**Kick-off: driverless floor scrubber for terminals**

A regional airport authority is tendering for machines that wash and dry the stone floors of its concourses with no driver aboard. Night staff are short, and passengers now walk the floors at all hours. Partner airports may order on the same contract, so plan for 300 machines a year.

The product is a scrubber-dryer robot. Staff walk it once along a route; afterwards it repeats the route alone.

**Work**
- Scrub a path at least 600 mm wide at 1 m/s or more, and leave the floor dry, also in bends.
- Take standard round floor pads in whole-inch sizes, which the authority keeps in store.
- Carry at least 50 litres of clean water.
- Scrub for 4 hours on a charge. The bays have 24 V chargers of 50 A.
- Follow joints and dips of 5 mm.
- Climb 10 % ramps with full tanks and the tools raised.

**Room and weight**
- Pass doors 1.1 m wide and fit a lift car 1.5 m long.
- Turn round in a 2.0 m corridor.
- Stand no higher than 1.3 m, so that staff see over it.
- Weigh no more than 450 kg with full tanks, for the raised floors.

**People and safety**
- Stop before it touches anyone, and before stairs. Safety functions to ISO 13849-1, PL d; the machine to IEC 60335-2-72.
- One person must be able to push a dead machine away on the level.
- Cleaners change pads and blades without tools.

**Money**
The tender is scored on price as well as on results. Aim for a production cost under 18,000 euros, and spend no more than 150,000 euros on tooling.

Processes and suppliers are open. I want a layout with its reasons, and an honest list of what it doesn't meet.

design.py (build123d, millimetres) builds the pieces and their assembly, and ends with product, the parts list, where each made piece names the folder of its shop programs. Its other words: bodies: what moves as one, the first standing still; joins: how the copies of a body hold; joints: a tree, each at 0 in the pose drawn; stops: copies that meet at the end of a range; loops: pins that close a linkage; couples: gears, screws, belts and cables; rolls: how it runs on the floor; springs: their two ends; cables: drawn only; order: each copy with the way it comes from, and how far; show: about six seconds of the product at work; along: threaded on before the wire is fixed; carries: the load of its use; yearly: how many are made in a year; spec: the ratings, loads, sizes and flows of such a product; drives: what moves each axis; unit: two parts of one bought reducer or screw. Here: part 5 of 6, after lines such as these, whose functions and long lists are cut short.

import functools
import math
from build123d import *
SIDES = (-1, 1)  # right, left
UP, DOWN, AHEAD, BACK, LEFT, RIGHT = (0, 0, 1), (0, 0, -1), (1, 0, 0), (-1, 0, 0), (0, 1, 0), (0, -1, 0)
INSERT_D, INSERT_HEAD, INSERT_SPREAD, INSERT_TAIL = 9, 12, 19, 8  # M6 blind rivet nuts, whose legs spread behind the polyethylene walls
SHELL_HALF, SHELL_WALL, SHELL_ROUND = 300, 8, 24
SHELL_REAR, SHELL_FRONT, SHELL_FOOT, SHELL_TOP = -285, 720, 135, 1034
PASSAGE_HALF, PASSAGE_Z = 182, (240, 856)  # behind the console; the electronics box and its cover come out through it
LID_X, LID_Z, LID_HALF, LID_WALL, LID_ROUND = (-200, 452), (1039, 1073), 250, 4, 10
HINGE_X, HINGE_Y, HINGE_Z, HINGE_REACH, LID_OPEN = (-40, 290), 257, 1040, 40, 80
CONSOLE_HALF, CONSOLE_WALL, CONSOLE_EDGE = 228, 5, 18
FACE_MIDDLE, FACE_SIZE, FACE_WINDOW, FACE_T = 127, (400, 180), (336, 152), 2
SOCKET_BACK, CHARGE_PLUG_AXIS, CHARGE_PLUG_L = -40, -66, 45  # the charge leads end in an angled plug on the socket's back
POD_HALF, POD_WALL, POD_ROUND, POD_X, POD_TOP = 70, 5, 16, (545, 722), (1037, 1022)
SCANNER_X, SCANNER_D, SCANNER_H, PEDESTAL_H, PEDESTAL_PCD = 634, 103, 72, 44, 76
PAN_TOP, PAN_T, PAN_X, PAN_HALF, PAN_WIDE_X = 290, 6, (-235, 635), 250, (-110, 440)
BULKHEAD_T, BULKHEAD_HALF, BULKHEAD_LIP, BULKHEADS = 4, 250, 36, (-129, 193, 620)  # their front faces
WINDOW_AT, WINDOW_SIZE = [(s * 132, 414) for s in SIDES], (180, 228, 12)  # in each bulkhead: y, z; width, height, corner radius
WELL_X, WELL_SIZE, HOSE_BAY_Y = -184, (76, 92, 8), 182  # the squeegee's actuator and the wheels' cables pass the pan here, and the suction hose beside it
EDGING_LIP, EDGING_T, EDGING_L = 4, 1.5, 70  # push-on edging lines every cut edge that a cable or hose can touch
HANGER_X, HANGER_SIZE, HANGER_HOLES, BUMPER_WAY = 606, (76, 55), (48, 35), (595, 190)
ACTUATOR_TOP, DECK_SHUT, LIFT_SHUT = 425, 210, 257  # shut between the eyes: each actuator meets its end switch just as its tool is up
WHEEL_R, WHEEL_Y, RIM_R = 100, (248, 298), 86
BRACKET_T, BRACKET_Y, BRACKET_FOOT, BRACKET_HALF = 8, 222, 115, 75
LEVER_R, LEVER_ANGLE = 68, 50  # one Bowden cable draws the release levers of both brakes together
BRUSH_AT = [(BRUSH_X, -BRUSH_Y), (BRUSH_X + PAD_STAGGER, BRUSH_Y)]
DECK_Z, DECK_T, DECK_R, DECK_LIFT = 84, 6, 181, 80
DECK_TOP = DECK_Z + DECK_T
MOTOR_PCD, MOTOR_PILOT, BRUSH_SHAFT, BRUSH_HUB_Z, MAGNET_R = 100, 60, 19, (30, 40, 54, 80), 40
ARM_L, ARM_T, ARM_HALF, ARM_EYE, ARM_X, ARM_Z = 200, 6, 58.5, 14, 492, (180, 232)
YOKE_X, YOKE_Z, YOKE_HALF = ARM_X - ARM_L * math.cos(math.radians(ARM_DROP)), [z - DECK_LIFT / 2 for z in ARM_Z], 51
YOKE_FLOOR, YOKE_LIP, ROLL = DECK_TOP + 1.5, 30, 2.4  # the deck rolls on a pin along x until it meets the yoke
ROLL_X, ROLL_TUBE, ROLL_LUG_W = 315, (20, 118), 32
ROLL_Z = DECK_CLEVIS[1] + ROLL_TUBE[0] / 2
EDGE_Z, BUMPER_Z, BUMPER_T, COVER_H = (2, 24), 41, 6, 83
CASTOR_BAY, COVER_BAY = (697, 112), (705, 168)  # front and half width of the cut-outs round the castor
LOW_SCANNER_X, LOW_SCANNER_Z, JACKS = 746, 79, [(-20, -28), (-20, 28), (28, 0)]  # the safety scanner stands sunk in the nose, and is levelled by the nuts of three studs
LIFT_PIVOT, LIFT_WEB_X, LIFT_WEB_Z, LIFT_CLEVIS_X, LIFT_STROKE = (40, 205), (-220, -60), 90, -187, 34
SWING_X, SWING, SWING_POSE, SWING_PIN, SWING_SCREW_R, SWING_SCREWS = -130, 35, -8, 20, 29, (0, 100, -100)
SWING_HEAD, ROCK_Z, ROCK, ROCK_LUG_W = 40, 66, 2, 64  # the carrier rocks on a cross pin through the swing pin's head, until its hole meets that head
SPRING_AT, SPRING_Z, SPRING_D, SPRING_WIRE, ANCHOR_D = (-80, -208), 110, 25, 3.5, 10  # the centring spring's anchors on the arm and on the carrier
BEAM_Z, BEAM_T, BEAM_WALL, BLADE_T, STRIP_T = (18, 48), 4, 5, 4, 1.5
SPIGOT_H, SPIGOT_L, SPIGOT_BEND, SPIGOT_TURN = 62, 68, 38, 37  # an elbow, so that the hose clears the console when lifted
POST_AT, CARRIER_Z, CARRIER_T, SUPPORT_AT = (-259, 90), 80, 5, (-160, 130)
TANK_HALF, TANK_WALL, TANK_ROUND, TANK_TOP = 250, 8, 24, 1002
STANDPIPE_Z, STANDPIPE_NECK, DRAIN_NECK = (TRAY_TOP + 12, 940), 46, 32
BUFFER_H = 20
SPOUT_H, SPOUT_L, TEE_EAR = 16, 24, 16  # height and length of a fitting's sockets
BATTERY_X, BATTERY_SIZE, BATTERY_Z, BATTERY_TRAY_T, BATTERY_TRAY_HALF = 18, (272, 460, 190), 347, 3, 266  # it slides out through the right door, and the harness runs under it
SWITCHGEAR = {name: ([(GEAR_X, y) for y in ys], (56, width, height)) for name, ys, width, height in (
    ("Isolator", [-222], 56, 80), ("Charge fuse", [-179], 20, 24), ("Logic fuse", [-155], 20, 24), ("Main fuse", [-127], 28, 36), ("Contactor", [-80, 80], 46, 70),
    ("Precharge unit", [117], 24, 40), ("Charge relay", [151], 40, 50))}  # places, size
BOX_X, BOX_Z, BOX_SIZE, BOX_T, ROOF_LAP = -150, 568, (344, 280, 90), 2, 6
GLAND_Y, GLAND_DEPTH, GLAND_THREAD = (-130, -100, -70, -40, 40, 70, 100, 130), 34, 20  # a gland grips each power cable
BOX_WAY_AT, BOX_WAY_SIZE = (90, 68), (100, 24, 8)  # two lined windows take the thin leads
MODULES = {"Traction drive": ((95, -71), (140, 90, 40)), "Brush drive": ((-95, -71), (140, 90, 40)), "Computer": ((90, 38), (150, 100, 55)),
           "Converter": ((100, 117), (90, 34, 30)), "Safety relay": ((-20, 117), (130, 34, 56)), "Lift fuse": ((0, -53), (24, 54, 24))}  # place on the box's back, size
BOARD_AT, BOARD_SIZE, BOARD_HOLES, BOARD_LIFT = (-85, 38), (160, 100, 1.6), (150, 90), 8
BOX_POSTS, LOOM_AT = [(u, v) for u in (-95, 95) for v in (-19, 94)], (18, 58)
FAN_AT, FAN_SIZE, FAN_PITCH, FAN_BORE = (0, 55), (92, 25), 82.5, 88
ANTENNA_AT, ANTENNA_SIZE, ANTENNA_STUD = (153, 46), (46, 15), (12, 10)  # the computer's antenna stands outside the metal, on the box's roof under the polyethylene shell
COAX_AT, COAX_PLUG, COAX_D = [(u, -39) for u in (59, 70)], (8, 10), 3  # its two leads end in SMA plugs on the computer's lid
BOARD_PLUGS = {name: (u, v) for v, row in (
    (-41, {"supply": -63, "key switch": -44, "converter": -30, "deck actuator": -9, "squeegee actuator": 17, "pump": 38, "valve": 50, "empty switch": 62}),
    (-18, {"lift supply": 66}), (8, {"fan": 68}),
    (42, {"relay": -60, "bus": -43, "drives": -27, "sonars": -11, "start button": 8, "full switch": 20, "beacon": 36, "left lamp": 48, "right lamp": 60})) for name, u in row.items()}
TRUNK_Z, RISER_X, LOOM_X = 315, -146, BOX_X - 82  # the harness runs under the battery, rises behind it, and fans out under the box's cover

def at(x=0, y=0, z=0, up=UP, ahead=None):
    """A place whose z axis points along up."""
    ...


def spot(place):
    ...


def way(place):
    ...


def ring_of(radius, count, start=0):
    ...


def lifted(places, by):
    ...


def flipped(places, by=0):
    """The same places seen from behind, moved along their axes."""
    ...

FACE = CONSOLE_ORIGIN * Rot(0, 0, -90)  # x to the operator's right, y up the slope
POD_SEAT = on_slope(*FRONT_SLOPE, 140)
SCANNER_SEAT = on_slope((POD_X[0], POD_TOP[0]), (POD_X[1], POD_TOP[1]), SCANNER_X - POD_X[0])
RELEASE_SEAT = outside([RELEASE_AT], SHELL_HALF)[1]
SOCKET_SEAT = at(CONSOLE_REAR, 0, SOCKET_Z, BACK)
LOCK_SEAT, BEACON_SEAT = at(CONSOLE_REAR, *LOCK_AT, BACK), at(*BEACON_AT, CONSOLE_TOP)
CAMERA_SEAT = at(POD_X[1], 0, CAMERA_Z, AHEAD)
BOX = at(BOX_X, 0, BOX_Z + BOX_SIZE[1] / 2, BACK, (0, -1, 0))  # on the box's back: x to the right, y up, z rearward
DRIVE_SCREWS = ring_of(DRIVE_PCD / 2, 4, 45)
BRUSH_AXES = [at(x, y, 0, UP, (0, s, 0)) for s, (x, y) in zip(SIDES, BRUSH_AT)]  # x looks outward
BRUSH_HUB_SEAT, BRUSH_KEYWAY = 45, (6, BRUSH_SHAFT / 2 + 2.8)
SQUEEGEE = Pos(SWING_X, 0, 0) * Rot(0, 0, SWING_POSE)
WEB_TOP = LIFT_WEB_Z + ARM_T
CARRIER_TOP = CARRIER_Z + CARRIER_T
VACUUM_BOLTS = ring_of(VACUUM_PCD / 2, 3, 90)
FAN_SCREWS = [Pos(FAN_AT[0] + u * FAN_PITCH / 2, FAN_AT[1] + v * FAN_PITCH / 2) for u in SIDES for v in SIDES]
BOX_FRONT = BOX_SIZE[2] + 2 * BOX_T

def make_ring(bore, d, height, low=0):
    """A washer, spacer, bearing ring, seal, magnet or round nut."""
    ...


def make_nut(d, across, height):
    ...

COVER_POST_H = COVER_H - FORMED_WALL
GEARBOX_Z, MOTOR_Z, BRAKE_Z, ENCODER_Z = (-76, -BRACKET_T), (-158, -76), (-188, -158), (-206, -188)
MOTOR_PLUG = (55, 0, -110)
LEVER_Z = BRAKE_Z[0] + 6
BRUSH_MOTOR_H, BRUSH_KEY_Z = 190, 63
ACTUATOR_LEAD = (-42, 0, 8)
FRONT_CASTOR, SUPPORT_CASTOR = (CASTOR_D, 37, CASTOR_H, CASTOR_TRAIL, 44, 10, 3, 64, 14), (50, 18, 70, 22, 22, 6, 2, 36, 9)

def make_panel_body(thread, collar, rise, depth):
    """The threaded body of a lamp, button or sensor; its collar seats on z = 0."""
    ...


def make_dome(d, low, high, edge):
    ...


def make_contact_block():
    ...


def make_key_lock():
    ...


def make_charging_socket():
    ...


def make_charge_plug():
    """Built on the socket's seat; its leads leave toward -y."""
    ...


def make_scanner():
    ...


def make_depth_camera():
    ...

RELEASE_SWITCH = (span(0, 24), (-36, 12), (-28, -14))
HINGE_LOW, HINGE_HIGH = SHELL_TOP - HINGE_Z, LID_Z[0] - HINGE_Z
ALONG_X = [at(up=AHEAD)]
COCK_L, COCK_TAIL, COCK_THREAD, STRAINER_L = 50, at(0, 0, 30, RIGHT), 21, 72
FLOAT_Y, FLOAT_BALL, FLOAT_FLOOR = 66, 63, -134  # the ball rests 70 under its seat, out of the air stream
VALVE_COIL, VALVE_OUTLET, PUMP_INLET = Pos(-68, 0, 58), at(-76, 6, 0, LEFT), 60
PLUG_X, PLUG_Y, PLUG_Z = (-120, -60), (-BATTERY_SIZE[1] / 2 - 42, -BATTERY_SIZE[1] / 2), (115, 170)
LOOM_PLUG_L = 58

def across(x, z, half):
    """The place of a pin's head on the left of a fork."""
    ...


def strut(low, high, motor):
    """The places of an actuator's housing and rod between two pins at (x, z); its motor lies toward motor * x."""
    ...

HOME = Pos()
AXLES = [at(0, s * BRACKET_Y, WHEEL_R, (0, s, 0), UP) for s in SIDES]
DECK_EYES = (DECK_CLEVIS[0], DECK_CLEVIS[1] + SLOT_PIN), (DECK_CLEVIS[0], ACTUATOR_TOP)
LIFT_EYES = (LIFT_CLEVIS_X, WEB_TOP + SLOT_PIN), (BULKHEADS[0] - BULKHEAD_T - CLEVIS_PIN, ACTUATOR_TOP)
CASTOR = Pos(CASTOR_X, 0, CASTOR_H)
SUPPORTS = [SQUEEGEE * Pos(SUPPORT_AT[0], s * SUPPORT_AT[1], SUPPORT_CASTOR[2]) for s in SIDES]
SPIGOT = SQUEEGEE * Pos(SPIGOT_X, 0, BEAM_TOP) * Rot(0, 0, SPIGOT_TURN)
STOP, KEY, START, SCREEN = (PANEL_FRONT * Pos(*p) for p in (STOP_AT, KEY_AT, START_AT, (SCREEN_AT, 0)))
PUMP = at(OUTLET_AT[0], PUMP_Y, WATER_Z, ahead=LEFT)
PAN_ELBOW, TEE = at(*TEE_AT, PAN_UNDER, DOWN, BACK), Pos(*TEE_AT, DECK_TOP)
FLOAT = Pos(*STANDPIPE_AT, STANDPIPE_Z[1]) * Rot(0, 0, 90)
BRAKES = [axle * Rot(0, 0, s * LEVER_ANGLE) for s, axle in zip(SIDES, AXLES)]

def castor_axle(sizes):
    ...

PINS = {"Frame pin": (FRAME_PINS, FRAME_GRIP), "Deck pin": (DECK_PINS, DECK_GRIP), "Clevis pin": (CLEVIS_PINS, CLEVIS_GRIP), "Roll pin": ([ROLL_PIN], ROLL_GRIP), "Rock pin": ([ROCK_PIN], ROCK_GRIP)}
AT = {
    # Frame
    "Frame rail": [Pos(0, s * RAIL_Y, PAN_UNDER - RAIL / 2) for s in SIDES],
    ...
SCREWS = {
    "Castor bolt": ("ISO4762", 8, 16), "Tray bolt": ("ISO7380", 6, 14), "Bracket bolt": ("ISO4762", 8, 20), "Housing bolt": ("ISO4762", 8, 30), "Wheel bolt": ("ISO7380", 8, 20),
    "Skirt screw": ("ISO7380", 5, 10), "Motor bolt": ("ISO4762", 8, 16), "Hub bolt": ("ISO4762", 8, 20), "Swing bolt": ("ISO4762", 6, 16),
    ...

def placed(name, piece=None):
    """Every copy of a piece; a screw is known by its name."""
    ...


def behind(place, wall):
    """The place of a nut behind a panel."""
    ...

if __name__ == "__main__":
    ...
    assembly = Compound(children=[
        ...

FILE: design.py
        KEY * make_key_lock(),  # Key switch lock-1
        behind(KEY, FACE_T) * make_ring(22, 29, 6),  # Key switch nut-1
        KEY * make_contact_block(),  # Key switch contacts-1
        START * make_panel_body(22, 25, 2.5, 37),  # Start button-1
        behind(START, FACE_T) * make_nut(22, 25, 3),  # Start nut-1
        LOCK_SEAT * make_panel_body(16, 19, 2.5, 32),  # Reset button-1
        behind(LOCK_SEAT, CONSOLE_WALL) * make_nut(16, 19, 3),  # Reset nut-1
        *placed("Lamp body", make_panel_body(22, 29, 5, 42)),  # Lamp body
        *placed("Lamp lens", make_dome(27, 5, 12, 5)),  # Lamp lens
        *placed("Lamp nut", make_ring(22, 29, 5)),  # Lamp nut
        BEACON_SEAT * make_panel_body(16, 58, 26, 16),  # Beacon base-1
        BEACON_SEAT * make_dome(60, 26, 83, 9),  # Beacon lens-1
        behind(BEACON_SEAT, CONSOLE_WALL) * make_ring(16, 21, 5),  # Beacon nut-1
        SOCKET_SEAT * make_charging_socket(),  # Charging socket-1
        SOCKET_SEAT * make_charge_plug(),  # Charge plug-1
        SCANNER_SEAT * Pos(0, 0, PEDESTAL_H) * make_scanner(),  # Scanner-1
        CAMERA_SEAT * make_depth_camera(),  # Depth camera-1
        *placed("Sonar", make_panel_body(18, 24, 3, 40)),  # Sonar
        *placed("Sonar nut", make_nut(18, 24, 4)),  # Sonar nut
        *placed("Shell washer", make_ring(6.4, 18, 1.6)),  # Shell washer
        *placed("Trim washer", make_ring(6.4, 12, 1.6)),  # Trim washer
        *placed("Band washer", make_ring(6.4, 12, 1.6)),  # Band washer
        *placed("Inner screw"),  # Inner screw
        *placed("Hinge screw"),  # Hinge screw
        *placed("Lid screw"),  # Lid screw
        *placed("Door screw"),  # Door screw
        *placed("Lower door screw"),  # Lower door screw
        *placed("Panel screw"),  # Panel screw
        *placed("Fender screw"),  # Fender screw
        *placed("Rail screw"),  # Rail screw
        *placed("Stay screw"),  # Stay screw
        *placed("Face screw"),  # Face screw
        *placed("Bar screw"),  # Bar screw
        *placed("Band screw"),  # Band screw
        *placed("Fitting screw"),  # Fitting screw
        *placed("Clip screw"),  # Clip screw
        *placed("Pedestal screw"),  # Pedestal screw
        *placed("Scanner set screw"),  # Scanner set screw
    ])


# ---- The product
STEEL, STAINLESS, ALU, ALU_SHEET = "mild steel S235", "stainless steel 304", "aluminium 6061-T6", "aluminium 5052-H32"
BLACK, COAT, ORANGE, BRIGHT = "#232427 plastic", "black paint", "#ee8522 plastic", "stainless steel"


def made(material, finish, *names):
    return {name: {"folder": name.lower().replace(" ", "_"), "material": material, "finish": finish} for name in names}


def bought(title, material, finish, grams, *threads, **words):
    return {"bought": title, "material": material, "finish": finish, "grams": grams, **({"threads": list(threads)} if threads else {}), **words}


def thread(d, low, high, place=HOME, male=False, pitch=None):
    return {"male": male, "d": d, "pitch": pitch or {3: 0.5, 4: 0.7, 5: 0.8, 6: 1, 8: 1.25}.get(d, 1.5), "from": spot(place * Pos(0, 0, low)), "to": spot(place * Pos(0, 0, high))}


def tapped(places, d, depth):
    return [thread(d, 0, -depth, place) for place in places]


def panel_unit(title, body, nut, d, finish, grams, pitch=1.5, nut_h=5, reach=13):
    return {body: bought(title, "pa6", finish, grams, thread(d, 0, -reach, male=True, pitch=pitch)), nut: bought(title, "pa6", "grey plastic", 1.5, thread(d, 0, nut_h, pitch=pitch))}


def copies(name, *numbers):
    """The names of a piece's copies: all, or those of the numbers given."""
    return [f"{name}-{n}" for n in numbers or range(1, len(AT.get(name, [HOME])) + 1)]


def every(*names):
    return [copy for name in names for copy in copies(name)]


def half_of(side, *names):
    """The copies on the right (0) or on the left (1)."""
    return [copy for name in names for count in [len(AT[name]) // 2] for copy in copies(name)[side * count:(side + 1) * count]]


WHEEL_DRIVE = "planetary gearbox 28:1 with brushless motor 24 V 400 W, spring brake with release lever, and encoder"
BRUSH_DRIVE = "brush gear motor 24 V 450 W, 230 rpm, 16 N m, sealed"
DECK_ACTUATOR, LIFT_ACTUATOR = (f"electric linear actuator 24 V, 1500 N, 12 mm/s, stroke {stroke}, {shut} shut, IP65, with potentiometer and end switches" for stroke, shut in ((100, DECK_SHUT), (50, LIFT_SHUT)))
BIG_CASTOR, SMALL_CASTOR = "stainless washdown castor, 125 mm polyurethane wheel, square plate with holes at 80, 200 kg", "swivel castor 50 x 18, threaded stem M10 x 35, 40 kg"
PAD_DRIVER, HINGE, LATCH = "pad driver 14 inch with centring boss, steel clutch plate and red floor pad", "stainless torque hinge 5 N m with stop at 80 degrees", "stainless toggle latch with keeper, for spot welding"
E_STOP, KEY_SWITCH = "sealed mushroom stop button IP65 for a 22 mm hole, latching, two opening contacts", "sealed ignition key switch IP65 for a 22 mm hole, 10 A"
LAMP, BEACON, FLOAT_VALVE = "signal lamp 22 mm, LED, 24 V AC/DC, green, screw terminals", "LED beacon 24 V 3 W, amber, 60 mm, M16 stem", "float shut-off valve with open cage, with cement socket for 40 mm pipe"
RELEASE, STRAINER_UNIT = "key-locked pull handle M16 with Bowden cable and a switch with two forced opening contacts", "line strainer G1/2, 80 mesh, with screw-off bowl and barbed 12 mm tail"
PIPE_FOOT, DRAIN_UNIT = "tank connector with sealing flange and nut, cement socket for 40 mm pipe, 40 mm tail", "flush tank connector with sealing flange and nut, barbed 25 mm tail"
LOOM_UNIT = "keyed circular hybrid socket M22, 26 poles, IP67, with lock nut"
ANTENNA_UNIT = "external puck antenna for 4G and Wi-Fi, 46 x 15, IP67, with gasket, M12 x 1 stud, lock nut and two RG174 leads with SMA plugs"
G_HALF = 1.814  # pitch of G1/2
SCREW_FINISH = {**dict.fromkeys(("Lower door screw", "Band screw"), "#ee8522 paint"),
                **dict.fromkeys(("Fender screw", "Rail screw", "Face screw", "Bar screw", "Fitting screw", "Cover screw", "Scanner set screw"), "blackened stainless steel")}

PIECES = {
    **made(STEEL, COAT, "Base pan", "Frame rail", "Bulkhead", "Castor pedestal", "Arm lug", "Bumper hanger", "Clevis", "Battery tray", "Tank tray", "Battery strap", "Bumper plate", "Drive bracket",
           "Drive pad", "Slotted clevis", "Deck plate", "Skirt ring", "Deck yoke", "Deck arm", "Lift arm", "Swing stop", "Vacuum bracket", "Handlebar", "Bar sleeve", "Bar strip",
           "Frame brace", "Shell seat", "Tank dam", "Tank bearer", "Tank clamp", "Yoke cheek", "Roll lug", "Roll tube", "Box stand", "Scanner bracket", "Step sensor bracket"),
    **made(STAINLESS, BRIGHT, "Axle", "Inner spacer", "End washer", "Swing pin", "Carrier", "Beam top", "Rear wall", "Front wall", "Long band", "Short band",
           "Front band", "Beam post", "Roller stud", "Skirt band", "Debris basket", "Basket bail", "Rock lug", "Centring spring"),
    **made(ALU, "aluminium", "Bearing housing", "Outer spacer", "Brush hub"),
    **made(ALU, "#d5d2ca paint", "Wheel hub"),
    **made(ALU, COAT, "Scanner pedestal"),
    **made(ALU_SHEET, "aluminium", "Flap bar", "Electronics box", "Box cover", "Box roof"),
    **made(ALU_SHEET, COAT, "Face plate", "Lid pull"),
    **made("acrylic", "clear", "Tank cover", "Cover grip"),
    **made("HDPE", BLACK, "Shell", "Console", "Lid", "Sensor pod"),
    **made("HDPE", "dark grey plastic", "Recovery tank"),
    **made("HDPE", "natural white plastic", "Clean tank"),
    **made("ABS", BLACK, "Right door", "Left door", "Fender", "Bumper cover"),
    **made("ABS", "#18181c plastic", "Upper panel"),
    **made("ABS", ORANGE, "Side fascia", "Rear band"),
    **made("PVC", BLACK, "Right rub rail", "Left rub rail"),
    **made("PVC", "grey plastic", "Standpipe", "Hose stub"),
    **made("acetal (POM)", "white plastic", "Tip roller", "Swing bearing"),
    **made("rubber NBR", "#b9b6ae rubber", "Tyre"),
    **made("rubber NR", "#4b4644 rubber", "Rear blade", "Front blade"),
    **made("rubber NR", "#77736e rubber", "Debris flap"),
    **made("rubber NR", "black rubber", "Deck skirt"),
    **made("FR4", "green", "Controller board"),
    **{name: {"bought": "{} M{}x{}".format(*sizes), "material": STAINLESS, "finish": SCREW_FINISH.get(name, BRIGHT)} for name, sizes in SCREWS.items()},
    **{f"{name} insert": bought(f"four-leg blind rivet nut M6 for plastics, countersunk, hole 9, wall {wall}", "zinc steel", "zinc steel", 5, thread(6, -wall - 1, -wall - INSERT_TAIL), set=True)
       for name, wall in (("Shell", SHELL_WALL), ("Console", CONSOLE_WALL), ("Pod", POD_WALL), ("Lid", LID_WALL))},
    **dict.fromkeys(("Bearing outer ring", "Bearing inner ring"), {"bought": "BEARING 6205"}),
    "Bracket washer": {"bought": "ISO7089 M8"},
    "Trim washer": {"bought": "ISO7089 M6", "material": STAINLESS, "finish": "blackened stainless steel"},
    "Band washer": {"bought": "ISO7089 M6", "material": STAINLESS, "finish": "#ee8522 paint"},
    "Weld nut": bought("square weld nut DIN 928 M8", "mild steel", COAT, 8, thread(8, 0, 6.5)),
    "Small weld nut": bought("square weld nut DIN 928 M6", "mild steel", COAT, 3, thread(6, 0, 5)),
    "Support nut": {"bought": "ISO4035 M10", "material": STAINLESS, "finish": BRIGHT},
    "Jack nut": {"bought": "ISO4032 M6", "material": STAINLESS, "finish": BRIGHT},
    "Clinch nut": {"bought": "CLINCH M4"},
    **{name: bought(f"headed hinge pin 10 h9 with groove for an E-clip, grip {round(grip)}", STAINLESS, BRIGHT, round(0.62 * grip + 7)) for name, (_, grip) in PINS.items()},
    **{name: bought(f"grooved spring anchor M8, {round(SPRING_Z - seat)} to the groove", STAINLESS, BRIGHT, grams, thread(8, 0, -CARRIER_T, male=True))
       for name, seat, grams in (("Arm anchor", WEB_TOP, 16), ("Carrier anchor", CARRIER_TOP, 23))},
    "Blade peg": bought("low-head shoulder screw M5, shoulder 6 x 6", STAINLESS, BRIGHT, 3, thread(5, 0, -BEAM_WALL, male=True)),
    "Blade screw": bought("knurled thumb screw M5 x 12 with collar, head 20 x 8", STAINLESS, BRIGHT, 18, thread(5, 0, -12, male=True)),
    "Pin clip": {"bought": "DIN6799 8"},
    "Hub magnet": {"bought": "MAGNET 20x5"},
    "Drive pin": {"bought": "ISO2338 8x20"},
    "Hub washer": bought("heavy washer DIN 6340 M8, 8.4 x 23 x 4", STAINLESS, BRIGHT, 11),
    **dict.fromkeys(("Roller washer", "Shell washer", "Swing washer"), bought("large washer ISO 7093 M6, 6.4 x 18 x 1.6", STAINLESS, BRIGHT, 3)),
    "Housing circlip": bought("bore circlip DIN 472 52 x 2, groove 55 x 2.15", "spring steel", "blackened spring steel", 9),
    "Axle circlip": bought("shaft circlip DIN 471 25 x 1.2, groove 23.9 x 1.3", "spring steel", "blackened spring steel", 2),
    "Swing circlip": bought("shaft circlip DIN 471 20 x 1.2, groove 19 x 1.3", "spring steel", "blackened spring steel", 1.3),
    "Axle seal": bought("radial lip seal DIN 3760, shaft 35, bore 52, 7 wide, NBR", "rubber", "black rubber", 18),
    "Input key": bought("parallel key DIN6885 A 6 x 6 x 32, steel C45", "steel C45", "bright steel", 9),
    "Wheel key": bought("parallel key DIN6885 A 8 x 7 x 28, steel C45", "steel C45", "bright steel", 11),
    "Brush key": bought("parallel key DIN6885 A 6 x 6 x 25, steel C45", "steel C45", "bright steel", 7),
    "Arm bush": bought("flanged plain bush 10 x 12 x 7, flange 18, plastic", "filled pa6 with solid lubricant", "dark grey plastic", 0.6),
    "Fender spacer": bought("round spacer M6 x 45, bore 6.4, outside 12, stainless", STAINLESS, BRIGHT, 29),
    "Roller spacer": bought("round spacer M6 x 18, bore 6.4, outside 12, stainless", STAINLESS, BRIGHT, 12),
    "Stay spacer": bought("round spacer M6 x 17, bore 6.4, outside 20, nylon", "pa6", "black plastic", 5),
    "Box standoff": bought("hexagon standoff M4 x 90, female-female, 7 across flats, brass", "brass", "nickel", 30, thread(4, 0, 10), thread(4, BOX_SIZE[2], BOX_SIZE[2] - 10)),
    "Board standoff": bought("hexagon standoff M3 x 8, tapped through", "brass", "nickel", 1.3, thread(3, 0, BOARD_LIFT)),
    "Cover standoff": bought("hexagon standoff M6 x 80, male and female", STAINLESS, BRIGHT, 52, thread(6, 0, -BUMPER_T, male=True), thread(6, COVER_POST_H, COVER_POST_H - 14)),
    "Buffer": bought("rubber buffer mount 20 x 20 M6, two tapped holes", "steel and rubber", "black", 17, thread(6, 0, 8), thread(6, BUFFER_H, BUFFER_H - 8)),
    "Star knob": bought("star knob 40, M8x20 stud, DIN 6336", "pa6, glass-filled", "black plastic", 30, thread(8, 0, -20, male=True)),
    "Wheel gearbox": bought(WHEEL_DRIVE, "steel", "black paint", 2900, *tapped(lifted(DRIVE_SCREWS, GEARBOX_Z[1]), 8, 16)),
    "Gearbox output": bought(WHEEL_DRIVE, "steel", "steel", 450),
    "Wheel motor stator": bought(WHEEL_DRIVE, "steel and copper", "black paint", 2000),
    "Wheel motor rotor": bought(WHEEL_DRIVE, "steel", "steel", 850),
    "Wheel brake": bought(WHEEL_DRIVE, "steel", "zinc steel", 800),
    "Wheel encoder": bought(WHEEL_DRIVE, "aluminium", "black paint", 110),
    "Brush motor": bought(BRUSH_DRIVE, "steel", "black paint", 7000, *tapped(flipped(ring_of(MOTOR_PCD / 2, 4), DECK_TOP), 8, 15)),
    "Brush shaft": bought(BRUSH_DRIVE, "steel", "steel", 520, *tapped([at(0, 0, BRUSH_HUB_SEAT + 1, DOWN)], 8, 20)),
    "Pad driver": bought(PAD_DRIVER, "PP", "black plastic", 1100),
    "Clutch plate": bought(PAD_DRIVER, "steel", "zinc steel", 190),
    "Floor pad": bought(PAD_DRIVER, "felt", "#7c2430 felt", 110),
    "Actuator housing": bought(DECK_ACTUATOR, "aluminium and zinc", "aluminium", 1050),
    "Actuator rod": bought(DECK_ACTUATOR, "stainless steel", "chrome", 300),
    "Squeegee actuator housing": bought(LIFT_ACTUATOR, "aluminium and zinc", "aluminium", 1120),
    "Squeegee actuator rod": bought(LIFT_ACTUATOR, "stainless steel", "chrome", 380),
    "Castor plate": bought(BIG_CASTOR, STAINLESS, BRIGHT, 340),
    "Castor fork": bought(BIG_CASTOR, STAINLESS, "black paint", 430),
    "Castor wheel": bought(BIG_CASTOR, "polyurethane", "dark grey", 358),
    "Support stem": bought(SMALL_CASTOR, "zinc steel", "zinc steel", 50, thread(10, 0, 35, male=True)),
    "Support fork": bought(SMALL_CASTOR, "zinc steel", "zinc steel", 57),
    "Support wheel": bought(SMALL_CASTOR, "rubber", "grey", 32),
    "Spigot": bought("stainless weld elbow 38 x 1.5, 90 degrees, radius 38, with straight legs", STAINLESS, BRIGHT, 150),
    "Band latch": bought(LATCH, STAINLESS, "chrome", 45),
    "Latch keeper": bought(LATCH, STAINLESS, "chrome", 6),
    **panel_unit("metering nozzle: push-in elbow for 8 mm tube, with M12 stem, 1.5 mm orifice and lock nut", "Nozzle", "Nozzle nut", 12, "grey plastic", 8),
    **panel_unit("push-in bulkhead elbow for 8 mm tube, M14, with lock nut", "Pan elbow", "Pan elbow nut", 14, "grey plastic", 10, 1, reach=19),
    "Water tee": bought("push-in tee for 8 mm tube, with a fixing ear", "acetal (POM)", "grey plastic", 14),
    **{name: bought(f"polyurethane tube 8 x 6, {length} long", "rubber polyurethane", "grey rubber", round(0.026 * length)) for name, length in (("Valve tube", 410), ("Right leg tube", 260), ("Left leg tube", 255))},
    **{name: bought(f"worm-drive hose clamp DIN 3017, {sizes}, 9 wide, stainless", STAINLESS, BRIGHT, grams) for name, sizes, grams in (("Hose clamp", "12 to 20", 13), ("Drain clamp", "25 to 40", 18))},
    "Safety edge": bought("pressure-sensitive safety bumper, 30 deep, 2 channels, self-adhesive", "rubber EPDM", "black rubber", 520),
    "Low scanner": bought("safety laser scanner 24 V 4 W, 270 degrees, PL d, two safe outputs and Ethernet", "aluminium", "black paint", 670, *tapped(flipped([Pos(*p) for p in JACKS]), 6, 8)),
    "Scanner": bought("3D laser scanner 12 V 8 W, 16 beams, Ethernet", "aluminium", "#0d0d10 paint", 830),
    "Depth camera": bought("depth camera 5 V 3 W, USB", "aluminium", "black paint", 110),
    "Screen": bought("touch screen 10.1 inch 12 V 6 W, panel mount, with sealing tape", "glass", "#0b0c10 glass", 650),
    "Charging socket": bought("charging socket 80 A with sprung flap, and a keyed M36 receptacle on its back", "pa6", "#4a4c50 plastic", 230, thread(36, SOCKET_BACK, SOCKET_BACK - 12, male=True)),
    "Charge plug": bought("keyed angled plug M36, two poles 80 A and a pilot, touch-proof", "pa6", "black plastic", 90, thread(36, SOCKET_BACK, SOCKET_BACK - 12)),
    "Hinge fixed leaf": bought(HINGE, STAINLESS, BRIGHT, 160, *tapped([Pos(u, -HINGE_REACH, HINGE_HIGH - 0.3) for u in (-45, -17)], 6, 4.7)),
    "Hinge moving leaf": bought(HINGE, STAINLESS, BRIGHT, 130),
    "Hose clip": bought("snap-in hose clip 32 mm", "pa6", "grey plastic", 8),
    **panel_unit(RELEASE, "Release body", "Release nut", 16, "black plastic", 25, reach=20),
    "Release handle": bought(RELEASE, "pa6", "red plastic", 15),
    "Release switch": bought(RELEASE, "pa6", "yellow plastic", 20),
    **panel_unit(E_STOP, "Stop body", "Stop nut", 22, "black plastic", 14, nut_h=6),
    "Stop head": bought(E_STOP, "pa6", "#b0202a plastic", 14),
    "Stop contacts": bought(E_STOP, "pa6", "grey plastic", 28),
    **panel_unit(KEY_SWITCH, "Key switch body", "Key switch nut", 22, "chrome", 12, nut_h=6),
    "Key switch lock": bought(KEY_SWITCH, "zinc alloy", "chrome", 12),
    "Key switch contacts": bought(KEY_SWITCH, "pa6", "grey plastic", 20),
    **panel_unit("vandal-proof start button IP67 for a 22 mm hole", "Start button", "Start nut", 22, BRIGHT, 33, 1, 3),
    **panel_unit("vandal-proof reset button IP67 for a 16 mm hole", "Reset button", "Reset nut", 16, BRIGHT, 16, 1, 3),
    **panel_unit(LAMP, "Lamp body", "Lamp nut", 22, "black plastic", 13),
    "Lamp lens": bought(LAMP, "PC", "#25e0a0 plastic", 4),
    "Beacon base": bought(BEACON, "pa6", "black plastic", 70, thread(16, 0, -13, male=True, pitch=1.5)),
    "Beacon nut": bought("round lock nut M16 x 1.5", "pa6", "grey plastic", 1.5, thread(16, 0, 5, pitch=1.5)),
    "Beacon lens": bought(BEACON, "PC", "#ffc51a plastic", 45),
    **panel_unit("ultrasonic range sensor M18, 24 V, CAN", "Sonar", "Sonar nut", 18, "black plastic", 30, 1, 4, 30),
    **panel_unit("optical drop-off sensor M18, 24 V, background suppression, IP67", "Cliff sensor", "Cliff nut", 18, "black plastic", 25, 1, 4, 30),
    **panel_unit("laser time-of-flight distance sensor M18, 24 V, range 2 m, two switching outputs, 10 ms, IP67", "Step sensor", "Step sensor nut", 18, "black plastic", 30, 1, 4, 30),
    **panel_unit("cable gland M20 x 1.5 for cables of 7 to 13, with lock nut", "Cable gland", "Gland nut", GLAND_THREAD, "grey plastic", 9, reach=10),
    "Tank grommet": bought("rubber tank grommet for 40 mm pipe, hole 48, wall 8", "rubber EPDM", "black rubber", 15),
    "Fitting grommet": bought("rubber tank grommet for 28 mm fittings, hole 36, wall 8", "rubber EPDM", "black rubber", 9),
    "Tank gasket": bought("self-adhesive sponge seal 12 x 6, as a ring", "foam", "black foam", 15),
    **{name: bought(f"push-on edge seal with bead and sponge bulb, for an 8 mm wall, as a {size} ring", "foam", "black foam", grams) for name, size, grams in (("Hatch seal", "large", 150), ("Filler seal", "small", 55))},
    "Union grommet": bought("rubber grommet for 40 mm pipe, hole 48, wall 3", "rubber EPDM", "black rubber", 10),
    "Drain grommet": bought("rubber grommet that grips a 32 mm hose, hole 44, wall 6", "rubber EPDM", "black rubber", 18),
    "Cable grommet": bought("rubber cable grommet, bore 16, hole 26, wall 6", "rubber EPDM", "black rubber", 4),
    **{name: bought(f"push-on rubber edging for a {wall} mm wall, as a ring {size[0]} x {size[1]}", "rubber EPDM", "black rubber", grams)
       for name, wall, size, grams in (("Window edging", BULKHEAD_T, WINDOW_SIZE, 22), ("Well edging", PAN_T, WELL_SIZE, 10), ("Box edging", BOX_T, BOX_WAY_SIZE, 6))},
    **{name: bought(f"clip-on rubber edging with a steel core, for a {wall} mm wall, {EDGING_L} long", "rubber EPDM", "black rubber", 5) for name, wall in (("Pan edging", PAN_T), ("Bulkhead edging", BULKHEAD_T))},

    "Level switch": bought("float level switch with barbed 28 mm neck", "PP", "white plastic", 30),
    "Float valve": bought(FLOAT_VALVE, "PVC", "grey plastic", 160),
    "Float ball": bought(FLOAT_VALVE, "PP", "white plastic", 25),
    "Filler cap": bought("rubber filler plug for an 80 mm hole, with breather", "rubber EPDM", "black rubber", 85),
    "Tank cock": bought("three-way ball cock with barbed 28 mm neck, G1/2 outlet and barbed 12 mm side tail", "PP", "grey plastic", 70, thread(COCK_THREAD, COCK_L, COCK_L - 11, pitch=G_HALF)),
    "Strainer": bought(STRAINER_UNIT, "PP", "grey plastic", 55, thread(COCK_THREAD, 0, -10, male=True, pitch=G_HALF)),
    "Strainer bowl": bought(STRAINER_UNIT, "PC", "clear", 35),
    **{name: entry for title, body, nut, d, grams in ((DRAIN_UNIT, "Drain connector", "Drain nut", DRAIN_NECK, 20), (PIPE_FOOT, "Standpipe foot", "Standpipe nut", STANDPIPE_NECK, 65))
       for name, entry in ((body, bought(title, "PVC", "grey plastic", grams, thread(d, -2, 12, male=True))), (nut, bought(title, "PVC", "grey plastic", round(d / 4), thread(d, 0, 8))))},
    "Drain hose": bought("drain hose with cuffs for 25 mm tails", "rubber EPDM", "#2c2d30 rubber", 780),
    "Drain cap": bought("push-on drain cap for 32 mm hose", "PP", "#0d0d10 plastic", 50),
    "Suction hose": bought("suction hose with cuffs, bore 38", "rubber", "black rubber", 240),
    "Vacuum hose": bought("suction hose with cuffs, bore 38, short", "rubber", "black rubber", 110),
    "Exhaust hose": bought("air hose, bore 38, 86 long", "rubber", "black rubber", 60),
    "Feed hose": bought("water hose, bore 11, 160 long", "rubber EPDM", "black rubber", 25),
    "Dump hose": bought("water hose, bore 11, 530 long", "rubber EPDM", "black rubber", 60),
    "Vacuum motor": bought("bypass vacuum motor 24 V 500 W, 17 kPa, with exhaust horn", "steel", "zinc steel", 3100, *tapped(flipped(VACUUM_BOLTS), 6, 12)),
    "Solution pump": bought("diaphragm pump 24 V 25 W, 3 l/min, 4 bar", "PP and steel", "black plastic", 900, thread(12, -46, -60, *ALONG_X, male=True)),
    "Solution valve": bought("water solenoid valve 24 V 8 W, closed at rest, with a push-in outlet for 8 mm tube", "PP and copper", "grey plastic", 180, thread(12, -48, -62, *ALONG_X)),
    "Battery": bought("lithium iron phosphate battery 25.6 V 240 Ah, with protection board, thermistors and keyed plug", "steel and cells", "dark blue paint", 50000),
    "Contactor": bought("contactor 24 V coil, 250 A DC, with a mirror contact and terminal boots", "pa6 and copper", "black plastic", 600),
    "Precharge unit": bought("precharge unit 24 V: relay, resistor 10 Ohm 50 W and fuse 5 A in one case, with terminal boots", "pa6 and copper", "grey plastic", 110),
    "Inertial unit": bought("inertial measuring unit 12 V, CAN, IP67", "aluminium", "orange anodised aluminium", 70),
    "Main fuse": bought("fuse 160 A in covered holder", "pa6 and copper", "black plastic", 110),
    **{name: bought(f"fuse {amps} A in covered holder", "pa6 and copper", "black plastic", 45) for name, amps in (("Logic fuse", 15), ("Lift fuse", 10), ("Charge fuse", 63))},
    "Charge relay": bought("relay 24 V coil, 80 A, with an opening auxiliary contact and terminal boots", "pa6 and copper", "black plastic", 180),
    "Box fan": bought("axial fan 92 x 92 x 25, 24 V 3 W, 87 m3/h, with finger guard and M4 inserts", "pbt, glass-filled", "black plastic", 85, *tapped(flipped([Pos(-FAN_AT[0], -FAN_AT[1]) * p for p in FAN_SCREWS]), 4, 9)),
    "Loom socket": bought(LOOM_UNIT, "pa6", "black plastic", 22, thread(22, 0, -16, male=True, pitch=1), thread(22, 3, 15, male=True, pitch=1)),
    "Loom nut": bought(LOOM_UNIT, "pa6", "black plastic", 2, thread(22, 0, 4, pitch=1)),
    "Loom plug": bought("keyed circular hybrid plug M22, 26 poles, IP67", "pa6", "black plastic", 35, thread(22, 3, 15, pitch=1)),
    "Antenna": bought(ANTENNA_UNIT, "ASA", "black plastic", 45, thread(ANTENNA_STUD[0], 0, -ANTENNA_STUD[1], male=True, pitch=1)),
    "Antenna nut": bought(ANTENNA_UNIT, STAINLESS, BRIGHT, 4, thread(ANTENNA_STUD[0], 0, 4, pitch=1)),
    "Isolator": bought("battery isolator switch 250 A, with terminal boots", "pa6 and copper", "red plastic", 280),
    **{name: bought(title, "aluminium", finish, grams) for name, title, finish, grams in (
        ("Traction drive", "two-channel brushless motor driver 24 V, 2 x 60 A peak, CAN, two-channel safe torque off with brake control", "black anodised aluminium", 650),
        ("Brush drive", "three-channel brush and vacuum motor driver 24 V, 3 x 60 A peak, CAN, two-channel safe torque off", "black anodised aluminium", 650),
        ("Computer", "fanless computer 12 V 35 W with Ethernet, CAN, 4G and Wi-Fi", "aluminium", 1200),
        ("Converter", "isolated dc converter 24 V to 12 V, 100 W", "aluminium", 180),
        ("Safety relay", "configurable safety relay 24 V, 24 safe inputs, 8 safe outputs with timers", "yellow plastic", 300))},
}
for clip in ("Pin clip", "Housing circlip", "Axle circlip", "Swing circlip"):
    PIECES[clip]["flexible"] = True

# ---- What moves as one
HANDS = ("right", "left")
WHEEL_PARTS = ("Axle", "Wheel hub", "Tyre", "Inner spacer", "End washer", "Bearing inner ring", "Axle circlip", "Input key", "Wheel key", "Gearbox output", "Wheel bolt")
BRUSH_PARTS = ("Brush hub", "Brush shaft", "Brush key", "Hub washer", "Hub bolt", "Hub magnet", "Drive pin", "Pad driver", "Clutch plate", "Floor pad")
BODIES = {
    "frame": ["Base pan-1"],
    **{f"{hand} {body}": half_of(side, *names) for side, hand in enumerate(HANDS) for body, names in (
        ("wheel", WHEEL_PARTS), ("rotor", ["Wheel motor rotor"]), ("brush", BRUSH_PARTS), ("support fork", ["Support fork"]), ("support wheel", ["Support wheel"]), ("tip roller", ["Tip roller"]))},
    "castor fork": ["Castor fork-1"],
    "castor wheel": ["Castor wheel-1"],
    "lower arm": ["Deck arm-1", *copies("Arm bush", 1, 2, 3, 4)],
    "upper arm": ["Deck arm-2", *copies("Arm bush", 5, 6, 7, 8)],
    "yoke": [*every("Deck yoke", "Yoke cheek", "Roll tube", "Deck pin"), "Slotted clevis-1", "Clevis pin-3", *copies("Pin clip", 4, 5, 8), *copies("Arm bush", 11, 12)],
    "deck": [*every("Deck plate", "Roll lug", "Roll pin", "Skirt ring", "Deck skirt", "Skirt band", "Skirt screw", "Brush motor", "Motor bolt", "Nozzle", "Nozzle nut",
                    "Water tee", "Tee screw", "Right leg tube", "Left leg tube"), "Pin clip-10"],
    "deck actuator": ["Actuator housing-1"],
    "deck rod": ["Actuator rod-1"],
    "lift arm": [*every("Lift arm", "Swing bearing", "Swing washer", "Swing bolt", "Swing stop", "Arm anchor"), "Slotted clevis-2", "Clevis pin-4", "Pin clip-9", *copies("Arm bush", 9, 10)],
    "squeegee actuator": ["Squeegee actuator housing-1"],
    "squeegee rod": ["Squeegee actuator rod-1"],
    "swing pin": every("Swing pin", "Swing circlip"),
    "squeegee": [*every("Carrier", "Rock lug", "Rock pin", "Carrier anchor", "Support stem", "Support nut", "Beam top", "Rear wall", "Front wall", "Rear blade", "Front blade", "Long band", "Short band",
                        "Front band", "Band latch", "Latch keeper", "Spigot", "Beam post", "Star knob", "Roller stud", "Roller washer", "Roller spacer", "Roller screw", "Blade peg", "Blade screw"), "Pin clip-11"],
    "float": ["Float ball-1"],
    "lid": every("Lid", "Lid pull", "Lid insert", "Lid screw", "Hinge moving leaf"),
}


def joined(how, firsts, seconds):
    """Joins each of the first copies to one of the second; these share them out in order."""
    return [[copy, seconds[k * len(seconds) // len(firsts)], how] for k, copy in enumerate(firsts)]


BULKHEAD_NUTS, STRAP_NUTS, TRAY_NUTS = (copies("Small weld nut")[a:b] for a, b in ((0, 6), (6, 10), (10, None)))
JOINS = [
    *joined("weld", every("Frame rail", "Bulkhead", "Battery tray", "Drive pad", "Shell seat"), ["Base pan-1"]),
    *(join for name in ("Arm lug", "Bumper hanger") for join in joined("weld", copies(name), copies("Frame rail"))),
    *(join for bulkhead in copies("Bulkhead", 2, 3) for join in joined("weld", copies("Frame brace"), [bulkhead])),
    *joined("weld", copies("Frame rail"), ["Castor pedestal-1"]),
    *joined("weld", every("Clevis", "Slotted clevis", "Swing stop", "Roll tube"), ["Bulkhead-2", "Bulkhead-1", "Deck yoke-1", "Lift arm-1", "Lift arm-1", "Deck yoke-1"]),
    *joined("weld", copies("Weld nut"), ["Castor pedestal-1", "Castor pedestal-1", *copies("Bumper hanger")]),
    *joined("weld", BULKHEAD_NUTS, copies("Bulkhead")),
    *joined("weld", STRAP_NUTS, ["Battery tray-1"]),
    *joined("weld", TRAY_NUTS + every("Tank dam", "Tank bearer", "Box stand"), ["Tank tray-1"]),
    *joined("weld", every("Box stand"), ["Tank dam-1"]),
    *joined("weld", every("Step sensor bracket"), ["Bulkhead-3"]),
    *joined("weld", every("Skirt ring", "Roll lug"), ["Deck plate-1"]),
    *joined("weld", every("Yoke cheek"), ["Deck yoke-1"]),
    *joined("weld", copies("Rock lug"), ["Carrier-1"]),
    *joined("weld", copies("Bar sleeve"), ["Handlebar-1"]),
    *joined("weld", every("Rear wall", "Front wall", "Spigot", "Beam post", "Roller stud"), ["Beam top-1"]),
    *joined("weld", every("Band latch", "Latch keeper", "Basket bail", "Box roof"), every("Long band", "Short band", "Debris basket", "Electronics box")),
    *joined("glue", copies("Tyre"), copies("Wheel hub")),
    *joined("glue", copies("Hub magnet"), copies("Brush hub")),
    *joined("glue", every("Safety edge", "Screen"), every("Bumper cover", "Face plate")),
    *joined("glue", every("Side fascia"), every("Right door", "Left door")),
    *joined("glue", every("Float valve", "Standpipe foot"), ["Standpipe-1"]),
    *joined("glue", every("Tank gasket", "Cover grip"), ["Tank cover-1"]),
    *joined("rests", every("Tank gasket", "Debris basket"), ["Recovery tank-1"]),
    *joined("magnet", copies("Hub magnet"), copies("Clutch plate")),
    *joined("press", copies("Bearing inner ring"), copies("Axle")),
    *joined("press", copies("Axle seal"), copies("Bearing housing")),
    *joined("press", copies("Drive pin"), copies("Brush hub")),
    *joined("press", copies("Clinch nut"), ["Electronics box-1"]),
    *joined("press", copies("Arm bush", *range(1, 9)), copies("Deck arm")),
    *joined("press", copies("Arm bush", 9, 10, 11, 12), every("Lift arm", "Roll tube")),
    *(join for name, into in (("Shell", "Shell"), ("Console", "Console"), ("Pod", "Sensor pod"), ("Lid", "Lid")) for join in joined("stake", copies(f"{name} insert"), copies(into))),
    # Grommets and edge seals are buttoned in, and held by their lips
    *joined("press", ["Tank grommet-1", "Fitting grommet-1", *copies("Fitting grommet", 2, 3)], every("Recovery tank", "Clean tank")),
    *joined("press", every("Drain grommet", "Cable grommet", "Well edging"), ["Base pan-1"]),
    *joined("press", copies("Window edging"), copies("Bulkhead", 1, 2)),
    *joined("press", copies("Box edging"), ["Electronics box-1"]),
    *joined("clamp", every("Pan edging", "Bulkhead edging"), ["Base pan-1", "Bulkhead-1"]),
    *joined("press", every("Union grommet", "Hatch seal", "Filler seal"), ["Tank tray-1", "Shell-1", "Shell-1"]),
    # Rubber that is stretched or squeezed
    *joined("press", every("Level switch", "Tank cock"), copies("Fitting grommet")),
    *joined("press", copies("Filler cap"), ["Clean tank-1"]),
    *joined("press", copies("Hose stub"), every("Tank grommet", "Union grommet")),
    *joined("press", every("Vacuum hose", "Dump hose"), every("Standpipe foot", "Tank cock")),
    *joined("press", copies("Hose stub"), ["Suction hose-1"]),
    *joined("press", every("Strainer", "Solution pump"), ["Feed hose-1"]),
    *joined("press", every("Drain connector", "Drain grommet", "Drain cap"), ["Drain hose-1"]),
    *joined("clamp", every("Hose clamp", "Drain clamp"), every("Feed hose", "Feed hose", "Dump hose", "Drain hose")),
    *joined("press", every("Solution valve", "Pan elbow"), ["Valve tube-1"]),
    *(join for ends in (["Water tee-1"], copies("Nozzle")) for join in joined("press", every("Right leg tube", "Left leg tube"), ends)),
    *joined("press", every("Vacuum hose", "Exhaust hose"), ["Vacuum motor-1"]),
    *joined("snap", copies("Pin clip"), every(*PINS)),
    *joined("snap", every("Axle circlip", "Housing circlip", "Swing circlip"), every("Axle", "Bearing housing", "Swing pin")),
]


def hinge(name, on, place, moves=None, **words):
    return {"name": name, "type": "hinge", "on": on, "moves": moves or name, "at": spot(place), "axis": way(place), **words}


def pivot(point):
    return across(*point, 0)


def ram(name, body, eyes, stroke):
    """An actuator's rod; it draws in to lift."""
    housing, _ = strut(*eyes, 1)
    return {"name": name, "type": "slide", "on": f"{body} actuator", "moves": f"{body} rod", "at": spot(housing), "axis": [-c for c in way(housing)], "range": [0, stroke]}


def loop(first, second, point):
    return {"between": [first, second], "at": spot(pivot(point)), "axis": [0, 1, 0]}


FLOAT_RISE = 70
SWING_RANGE = [-SWING - SWING_POSE, SWING - SWING_POSE]
JOINTS = [
    *(joint for side, hand in enumerate(HANDS) for axle in [across(0, WHEEL_R, SIDES[side] * BRACKET_Y)] for joint in (hinge(f"{hand} wheel", "frame", axle), hinge(f"{hand} rotor", "frame", axle))),
    hinge("castor swivel", "frame", CASTOR, "castor fork"),
    hinge("castor wheel", "castor fork", CASTOR * castor_axle(FRONT_CASTOR)),
    hinge("lower arm", "frame", pivot((ARM_X, ARM_Z[0]))),
    hinge("upper arm", "frame", pivot((ARM_X, ARM_Z[1]))),
    hinge("yoke", "lower arm", pivot((YOKE_X, YOKE_Z[0]))),
    hinge("deck roll", "yoke", at(ROLL_X, 0, ROLL_Z, AHEAD), "deck", range=[-ROLL, ROLL], holds_by="load", after={"deck lift": DECK_LIFT / 2}),
    hinge("deck actuator", "frame", pivot(DECK_EYES[1])),
    ram("deck lift", "deck", DECK_EYES, DECK_LIFT),
    *(hinge(f"{hand} brush", "deck", axis) for hand, axis in zip(HANDS, BRUSH_AXES)),
    hinge("lift arm", "frame", pivot(LIFT_PIVOT)),
    hinge("squeegee actuator", "frame", pivot(LIFT_EYES[1])),
    ram("squeegee lift", "squeegee", LIFT_EYES, LIFT_STROKE),
    hinge("squeegee swing", "lift arm", SQUEEGEE * Pos(0, 0, CARRIER_Z), "swing pin", range=SWING_RANGE, holds_by="load"),
    hinge("squeegee rock", "swing pin", SQUEEGEE * at(0, 0, ROCK_Z, AHEAD), "squeegee", range=[-ROCK, ROCK], holds_by="load", after={"squeegee lift": LIFT_STROKE}),
    *(joint for hand, support, roller in zip(HANDS, SUPPORTS, AT["Tip roller"]) for joint in (
        hinge(f"{hand} support swivel", "squeegee", support, f"{hand} support fork"), hinge(f"{hand} support wheel", f"{hand} support fork", support * castor_axle(SUPPORT_CASTOR)),
        hinge(f"{hand} tip roller", "squeegee", roller))),
    {"name": "float", "type": "slide", "on": "frame", "moves": "float", "at": spot(FLOAT * Pos(0, FLOAT_Y, FLOAT_FLOOR)), "axis": UP, "range": [0, FLOAT_RISE], "holds_by": "load"},
    hinge("lid", "frame", at(HINGE_X[0], HINGE_Y, HINGE_Z, BACK), range=[0, LID_OPEN], holds_by=["Hinge fixed leaf-1", "Hinge moving leaf-1"]),
]


# ---- Cables
def cable(d, colour, *corners, bends=3.5):
    """A cable from corner to corner, bent at that many diameters; a corner that isn't on the frame starts with its body."""
    bodies = [c[0] if isinstance(c[0], str) else "frame" for c in corners]
    points = [Vector(*c[-3:]) for c in corners]
    ways = [(b - a).normalized() for a, b in zip(points, points[1:])]
    through = [(bodies[0], points[0], ways[0])]
    room = [(b - a).length * (0.98 if k in (0, len(ways) - 1) else 0.49) for k, (a, b) in enumerate(zip(points, points[1:]))]
    for body, point, before, after, *space in zip(bodies[1:], points[1:], ways, ways[1:], room, room[1:]):
        reach = min(bends * d * math.tan(math.radians(before.get_angle(after)) / 2), *space)
        through += [(body, point - before * reach, before), (body, point + after * reach, after)]
    through.append((bodies[-1], points[-1], ways[-1]))
    return {"d": d, "finish": f"{colour} rubber", "through": [[body, [round(c, 1) for c in point], [round(c, 4) for c in heading]] for body, point, heading in through]}


def hanging(d, colour, *points):
    """A hose that hangs free between (body, place); it runs along the z axis of each place."""
    return {"d": d, "finish": f"{colour} rubber", "through": [[body, [round(c, 1) for c in spot(place)], [round(c, 4) for c in way(place)]] for body, place in points]}


def lead(place, *distances):
    """Corners along a place's axis."""
    return [tuple((place * Pos(0, 0, distance)).position) for distance in distances]


def in_box(u, v, depth):
    return tuple((BOX * Pos(u, v, depth)).position)


def stud(name, end, k=0):
    places, (_, _, height) = SWITCHGEAR[name]
    return places[k][0] + 17 * end, places[k][1], PAN_TOP + height + 12


def over(point, z):
    return point[0], point[1], z


def link(first, second, z):
    """An arch from stud to stud."""
    return [first, over(first, z), over(second, z), second]


def coil(name, k=0, aside=0):
    """The small terminals of a contactor or relay lie between its studs."""
    x, y, z = stud(name, 0, k)
    return x, y + aside, z - 12


def socket(name, along=0):
    """Where a plug enters a module's lid."""
    (u, v), (_, _, depth) = MODULES[name]
    return in_box(u + along, v, BOX_T + depth)


def terminal(k):
    """One of the safety relay's row of 19."""
    return socket("Safety relay", 5.5 * (k - 9))


def to_drive(gland, z):
    """From that height straight up through a gland, and into the lower edge of a motor drive."""
    (_, v), (_, height, _) = MODULES["Brush drive"]
    return [(POWER_X, GLAND_Y[gland], z), (POWER_X, GLAND_Y[gland], in_box(0, v - height / 2, 0)[2])]


def rising(x, y, gland):
    """Up at that place, and aslant to a gland."""
    return [(x, y, 468), *to_drive(gland, 520)]


def plugged(target):
    """The last two corners of a cable that goes to a plug of the board, or to a module."""
    if target in BOARD_PLUGS:
        target = in_box(BOARD_AT[0] + BOARD_PLUGS[target][0], BOARD_AT[1] + BOARD_PLUGS[target][1], BOX_T + BOARD_LIFT + BOARD_SIZE[2] + 7)
    return [(LOOM_X, *target[1:]), target]


def past_posts(y, target):
    """Up under the box's cover, between its posts."""
    last = plugged(target)
    if min(abs(last[0][1] + u) for u, _ in BOX_POSTS) > 12:
        return [(LOOM_X, y, BOX_Z + 50), (LOOM_X, last[0][1], BOX_Z + 105), *last]
    aside = last[0][1] + math.copysign(36, -last[0][1])
    return [(LOOM_X, y, BOX_Z + 50), (LOOM_X, aside, BOX_Z + 85), (LOOM_X, aside, last[0][2]), *last]


def into_box(y, z, target):
    """From that height up through a window in the box's floor."""
    return [(SIGNAL_X, y, z), (SIGNAL_X, y, BOX_Z + 22), *past_posts(y, target)]


def from_trunk(y, target):
    """Back under the battery in its own lane, up behind it, and over the switchgear."""
    z = 400 if y > 0 else 477
    return [(RISER_X, y, TRUNK_Z), (RISER_X, y, z), *into_box(y, z, target)]


def from_coil(place, z, y, k):
    return [place, over(place, z), *into_box(y, z, terminal(k))]


def to_loom(k):
    """The last corners of a lead that ends in the console's plug (0) or the shell's (1)."""
    return lead(AT["Loom plug"][k], LOOM_PLUG_L + 45, LOOM_PLUG_L)


def from_loom(k, target):
    inside = lead(AT["Loom socket"][k], -18, -30)
    return [*inside, *past_posts(inside[0][1], target)]


def from_console(y):
    return [(CONSOLE_LANE, y, to_loom(0)[0][2]), (SHELL_REAR + 30, y, to_loom(0)[0][2]), *to_loom(0)]


def from_face(place, depth, y, lane):
    """From a device behind the face plate, and down the slope."""
    return [*lead(place, depth), tuple((FACE * Pos(-y, (FACE.inverse() * place).position.Y, -38)).position), tuple((FACE * Pos(-y, -125, -38)).position), (CONSOLE_LANE, y, 740), *from_console(lane)]


def down_shell(y):
    """Down the shell's rear wall, beside the passage."""
    return [(SHELL_LANE, y, PASSAGE_Z[1] + 18), (SHELL_LANE, y, to_loom(1)[0][2]), *to_loom(1)]


def over_tanks(y):
    """Back under the shell's right shoulder."""
    return [(492, y, TANK_TOP + 10), (-182, y, TANK_TOP + 12), *down_shell(y + 12)]


def from_pod(side):
    """Through the pod's foot."""
    seat = POD_SEAT * Pos(0, side)
    return [*lead(seat, 30, -18), tuple((seat * Pos(45, 0, -18)).position), *over_tanks(side - 224)]


def from_wheel(s, gland):
    plug = spot(AXLES[s > 0] * Pos(*MOTOR_PLUG))
    return [plug, over(plug, 222), (-80, plug[1], 222), (-160, s * 33, 222), *rising(-160, s * 33, gland)]


def under_battery(y, lane, gland):
    """A motor's cable crosses over the thin leads to the left."""
    return [(150, y, POWER_Z), (-70, lane, POWER_Z), (RISER_X, lane, POWER_Z), *rising(RISER_X, lane, gland)]


def from_brush(side, lane, gland):
    x, y = BRUSH_AT[side]
    top, wide = (x, y, DECK_TOP + BRUSH_MOTOR_H + 10), (x - 72, math.copysign(192, y) if y < 0 else y)
    return [("deck", *top), over(top, 410), (*wide, 410), (*wide, POWER_Z), *under_battery(wide[1], lane, gland)]


def from_actuator(body, housing):
    return [(body, *p) for p in lead(housing * Pos(*ACTUATOR_LEAD), 0, -22)]


def from_cliff(seat):
    """The outer sensors' leads run in along the wings."""
    corners = lead(seat, -40, -58)
    x, y, z = corners[-1]
    return corners + [(x, math.copysign(COVER_BAY[1] - 18, y), z)] * (x < CASTOR_BAY[0])


def from_step(seat, y):
    """Back through the bulkhead's window, and down to the trunk."""
    *_, (x, _, z) = corners = lead(seat, -40, -48)
    return [*corners, (x - 30, seat.position.Y, z), *((x - 30, y + math.copysign(6, y), low) for low in (400, TRUNK_Z))]


def from_charge_plug(u):
    return [tuple((SOCKET_SEAT * Pos(u, -v, CHARGE_PLUG_AXIS)).position) for v in (CHARGE_PLUG_L, CHARGE_PLUG_L + 70)]


def from_antenna(side, plug):
    """Out of the antenna's stud, and down under the box's cover to the computer."""
    (u, v), (_, _, depth) = MODULES["Computer"]
    stud_way = lead(AT["Antenna"][0] * Pos(side * COAX_D / 2, 0), 0, -ANTENNA_STUD[1] - 16)
    return [*stud_way, (LOOM_X, *stud_way[1][1:]), *plugged(in_box(u + plug[0], v + plug[1], BOX_T + depth + COAX_PLUG[1]))]


def from_bumper(s, y):
    """Out of the bumper cover's bay, and up through the pan."""
    x, way_y = BUMPER_WAY[0], s * BUMPER_WAY[1]
    return [(x, s * 140, BUMPER_Z + 58), (x, s * 140, 170), (x, way_y, 230), (x, way_y, TRUNK_Z), (x + 5, y + s * 6, TRUNK_Z)]


POWER_X, SIGNAL_X, CONSOLE_LANE, SHELL_LANE, POWER_Z = BOX_X - GLAND_DEPTH, BOX_X - BOX_WAY_AT[1], SHELL_REAR - 32, SHELL_REAR + 27, TRUNK_Z + 12
PLUS, MINUS = ((BATTERY_X + PLUG_X[0], PLUG_Y[0] + 8, BATTERY_Z + z) for z in (PLUG_Z[0] + 16, PLUG_Z[1] - 16))
FUSE_IN, ISOLATOR_OUT, LOGIC_OUT, RELAY_IN, CHARGE_OUT, PRECHARGE_IN = (stud(name, -1) for name in ("Main fuse", "Isolator", "Logic fuse", "Charge relay", "Charge fuse", "Precharge unit"))
FUSE_OUT, ISOLATOR_IN, LOGIC_IN, RELAY_OUT, CHARGE_IN, PRECHARGE_OUT = (stud(name, 1) for name in ("Main fuse", "Isolator", "Logic fuse", "Charge relay", "Charge fuse", "Precharge unit"))
K1_IN, K1_OUT, K2_IN, K2_OUT = (stud("Contactor", end, k) for k in (0, 1) for end in (-1, 1))
SPIGOT_MOUTH = SPIGOT * at(SPIGOT_L, 0, SPIGOT_H, BACK)  # z points into the spigot
LOOP_ENDS = [(place * Pos(x, 0, SPOUT_H)).position for place, x in ((PAN_ELBOW, SPOUT_L), (TEE, -SPOUT_L))]
PUMP_LEAD, VALVE_LEAD = lead(PUMP * at(up=LEFT), 110, 135), lead(PUMP * VALVE_COIL, 0, 30)
RELEASE_LEAD = [tuple((RELEASE_SEAT * Pos(0, RELEASE_SWITCH[1][0] - reach, sum(RELEASE_SWITCH[2]) / 2)).position) for reach in (0, 30)]
LEVERS = [spot(brake * Pos(LEVER_R, 0, LEVER_Z)) for brake in BRAKES]
FAN_LEAD = in_box(FAN_AT[0], FAN_AT[1] - FAN_SIZE[0] / 2, BOX_FRONT + 12)

# Rails: battery 25.6 V, 160 A fuse, isolator 250 A. Drive rail, 35 mm2: through two 250 A contactors in series, K1 (right) and K2 (left). 113 A rated, 244 A for seconds; in scrubbing about 57 A, so 240 Ah last 4.2 h.
#   Traction drive: two wheel motors, 21 A rated and 52 A peak each, in 4 mm2 hybrid cables with their encoders and spring brakes. Brush drive, 4 mm2: two brush motors, 23 A rated and 58 A peak each,
#   and the vacuum motor, 25 A. Lift rail: from the drive rail through a 10 A fuse in the box to the board's bridges for both actuators (3.5 A each), and to pump (1 A) and valve.
# Stop chain: the safety relay stops on the stop button, the safety scanner's field, the safety edge, a step or drop-off sensor, the brake release's switch or a plugged charger. It first takes torque off
#   both drives, which drops the brakes, and 30 ms later opens K1 and K2, each by an output of its own. Each contactor's lead carries its coil and its mirror contact, and a reset is refused unless
#   both have opened. On a reset K1 closes, the precharge unit across K2 charges the drives through 10 Ohm (2.6 A) for 0.5 s, and then K2 closes.
# Logic rail: from the isolator through a 15 A fuse, 2.5 mm2, then the controller board's 10 A fuse and the key switch; it returns to the traction drive's minus terminal. The board feeds beacon, lamps, fan,
#   safety relay and its sensors, reads the level switches and buttons, and talks CAN to the drives, sonars, inertial unit and computer. 12 V rail: converter, 8 A, for computer, screen and top scanner;
#   the camera hangs on USB. Two coaxial leads join the computer's 4G and Wi-Fi to the antenna on the box's roof.
# Charging, 10 mm2: socket, charge plug, charge relay, 63 A fuse, main fuse. Only the charger's pilot closes that relay, so socket and plug are dead without it; its auxiliary contact goes to the safety relay.
# The thin leads of the console and of the shell end in one plug each, under the box. With its plug and the charge plug pulled, the console comes away.
CABLES = [
    cable(12, "red", PLUS, (FUSE_IN[0], *PLUS[1:]), over(FUSE_IN, PLUS[2]), FUSE_IN),
    cable(12, "red", *link(FUSE_OUT, ISOLATOR_IN, 430)),
    cable(12, "red", ISOLATOR_OUT, over(ISOLATOR_OUT, 440), (-240, -151, 440), over(K1_IN, 440), K1_IN),
    cable(12, "red", *link(K1_OUT, K2_IN, 456)),
    cable(12, "red", K2_OUT, *rising(*K2_OUT[:2], 4)),
    cable(12, "black", MINUS, (POWER_X, *MINUS[1:]), *to_drive(0, MINUS[2])),
    *(cable(12, colour, in_box(25, v, 22), in_box(-25, v, 22)) for colour, v in (("red", -108), ("black", -92))),
    *(cable(4, "red", (x, y + 8, z - 6), (*end[:2], z - 6), end) for (x, y, z), end in ((K2_IN, PRECHARGE_IN), (K2_OUT, PRECHARGE_OUT))),
    cable(4, "yellow", *from_coil(coil("Contactor", 0, -8), 477, -86, 18)),
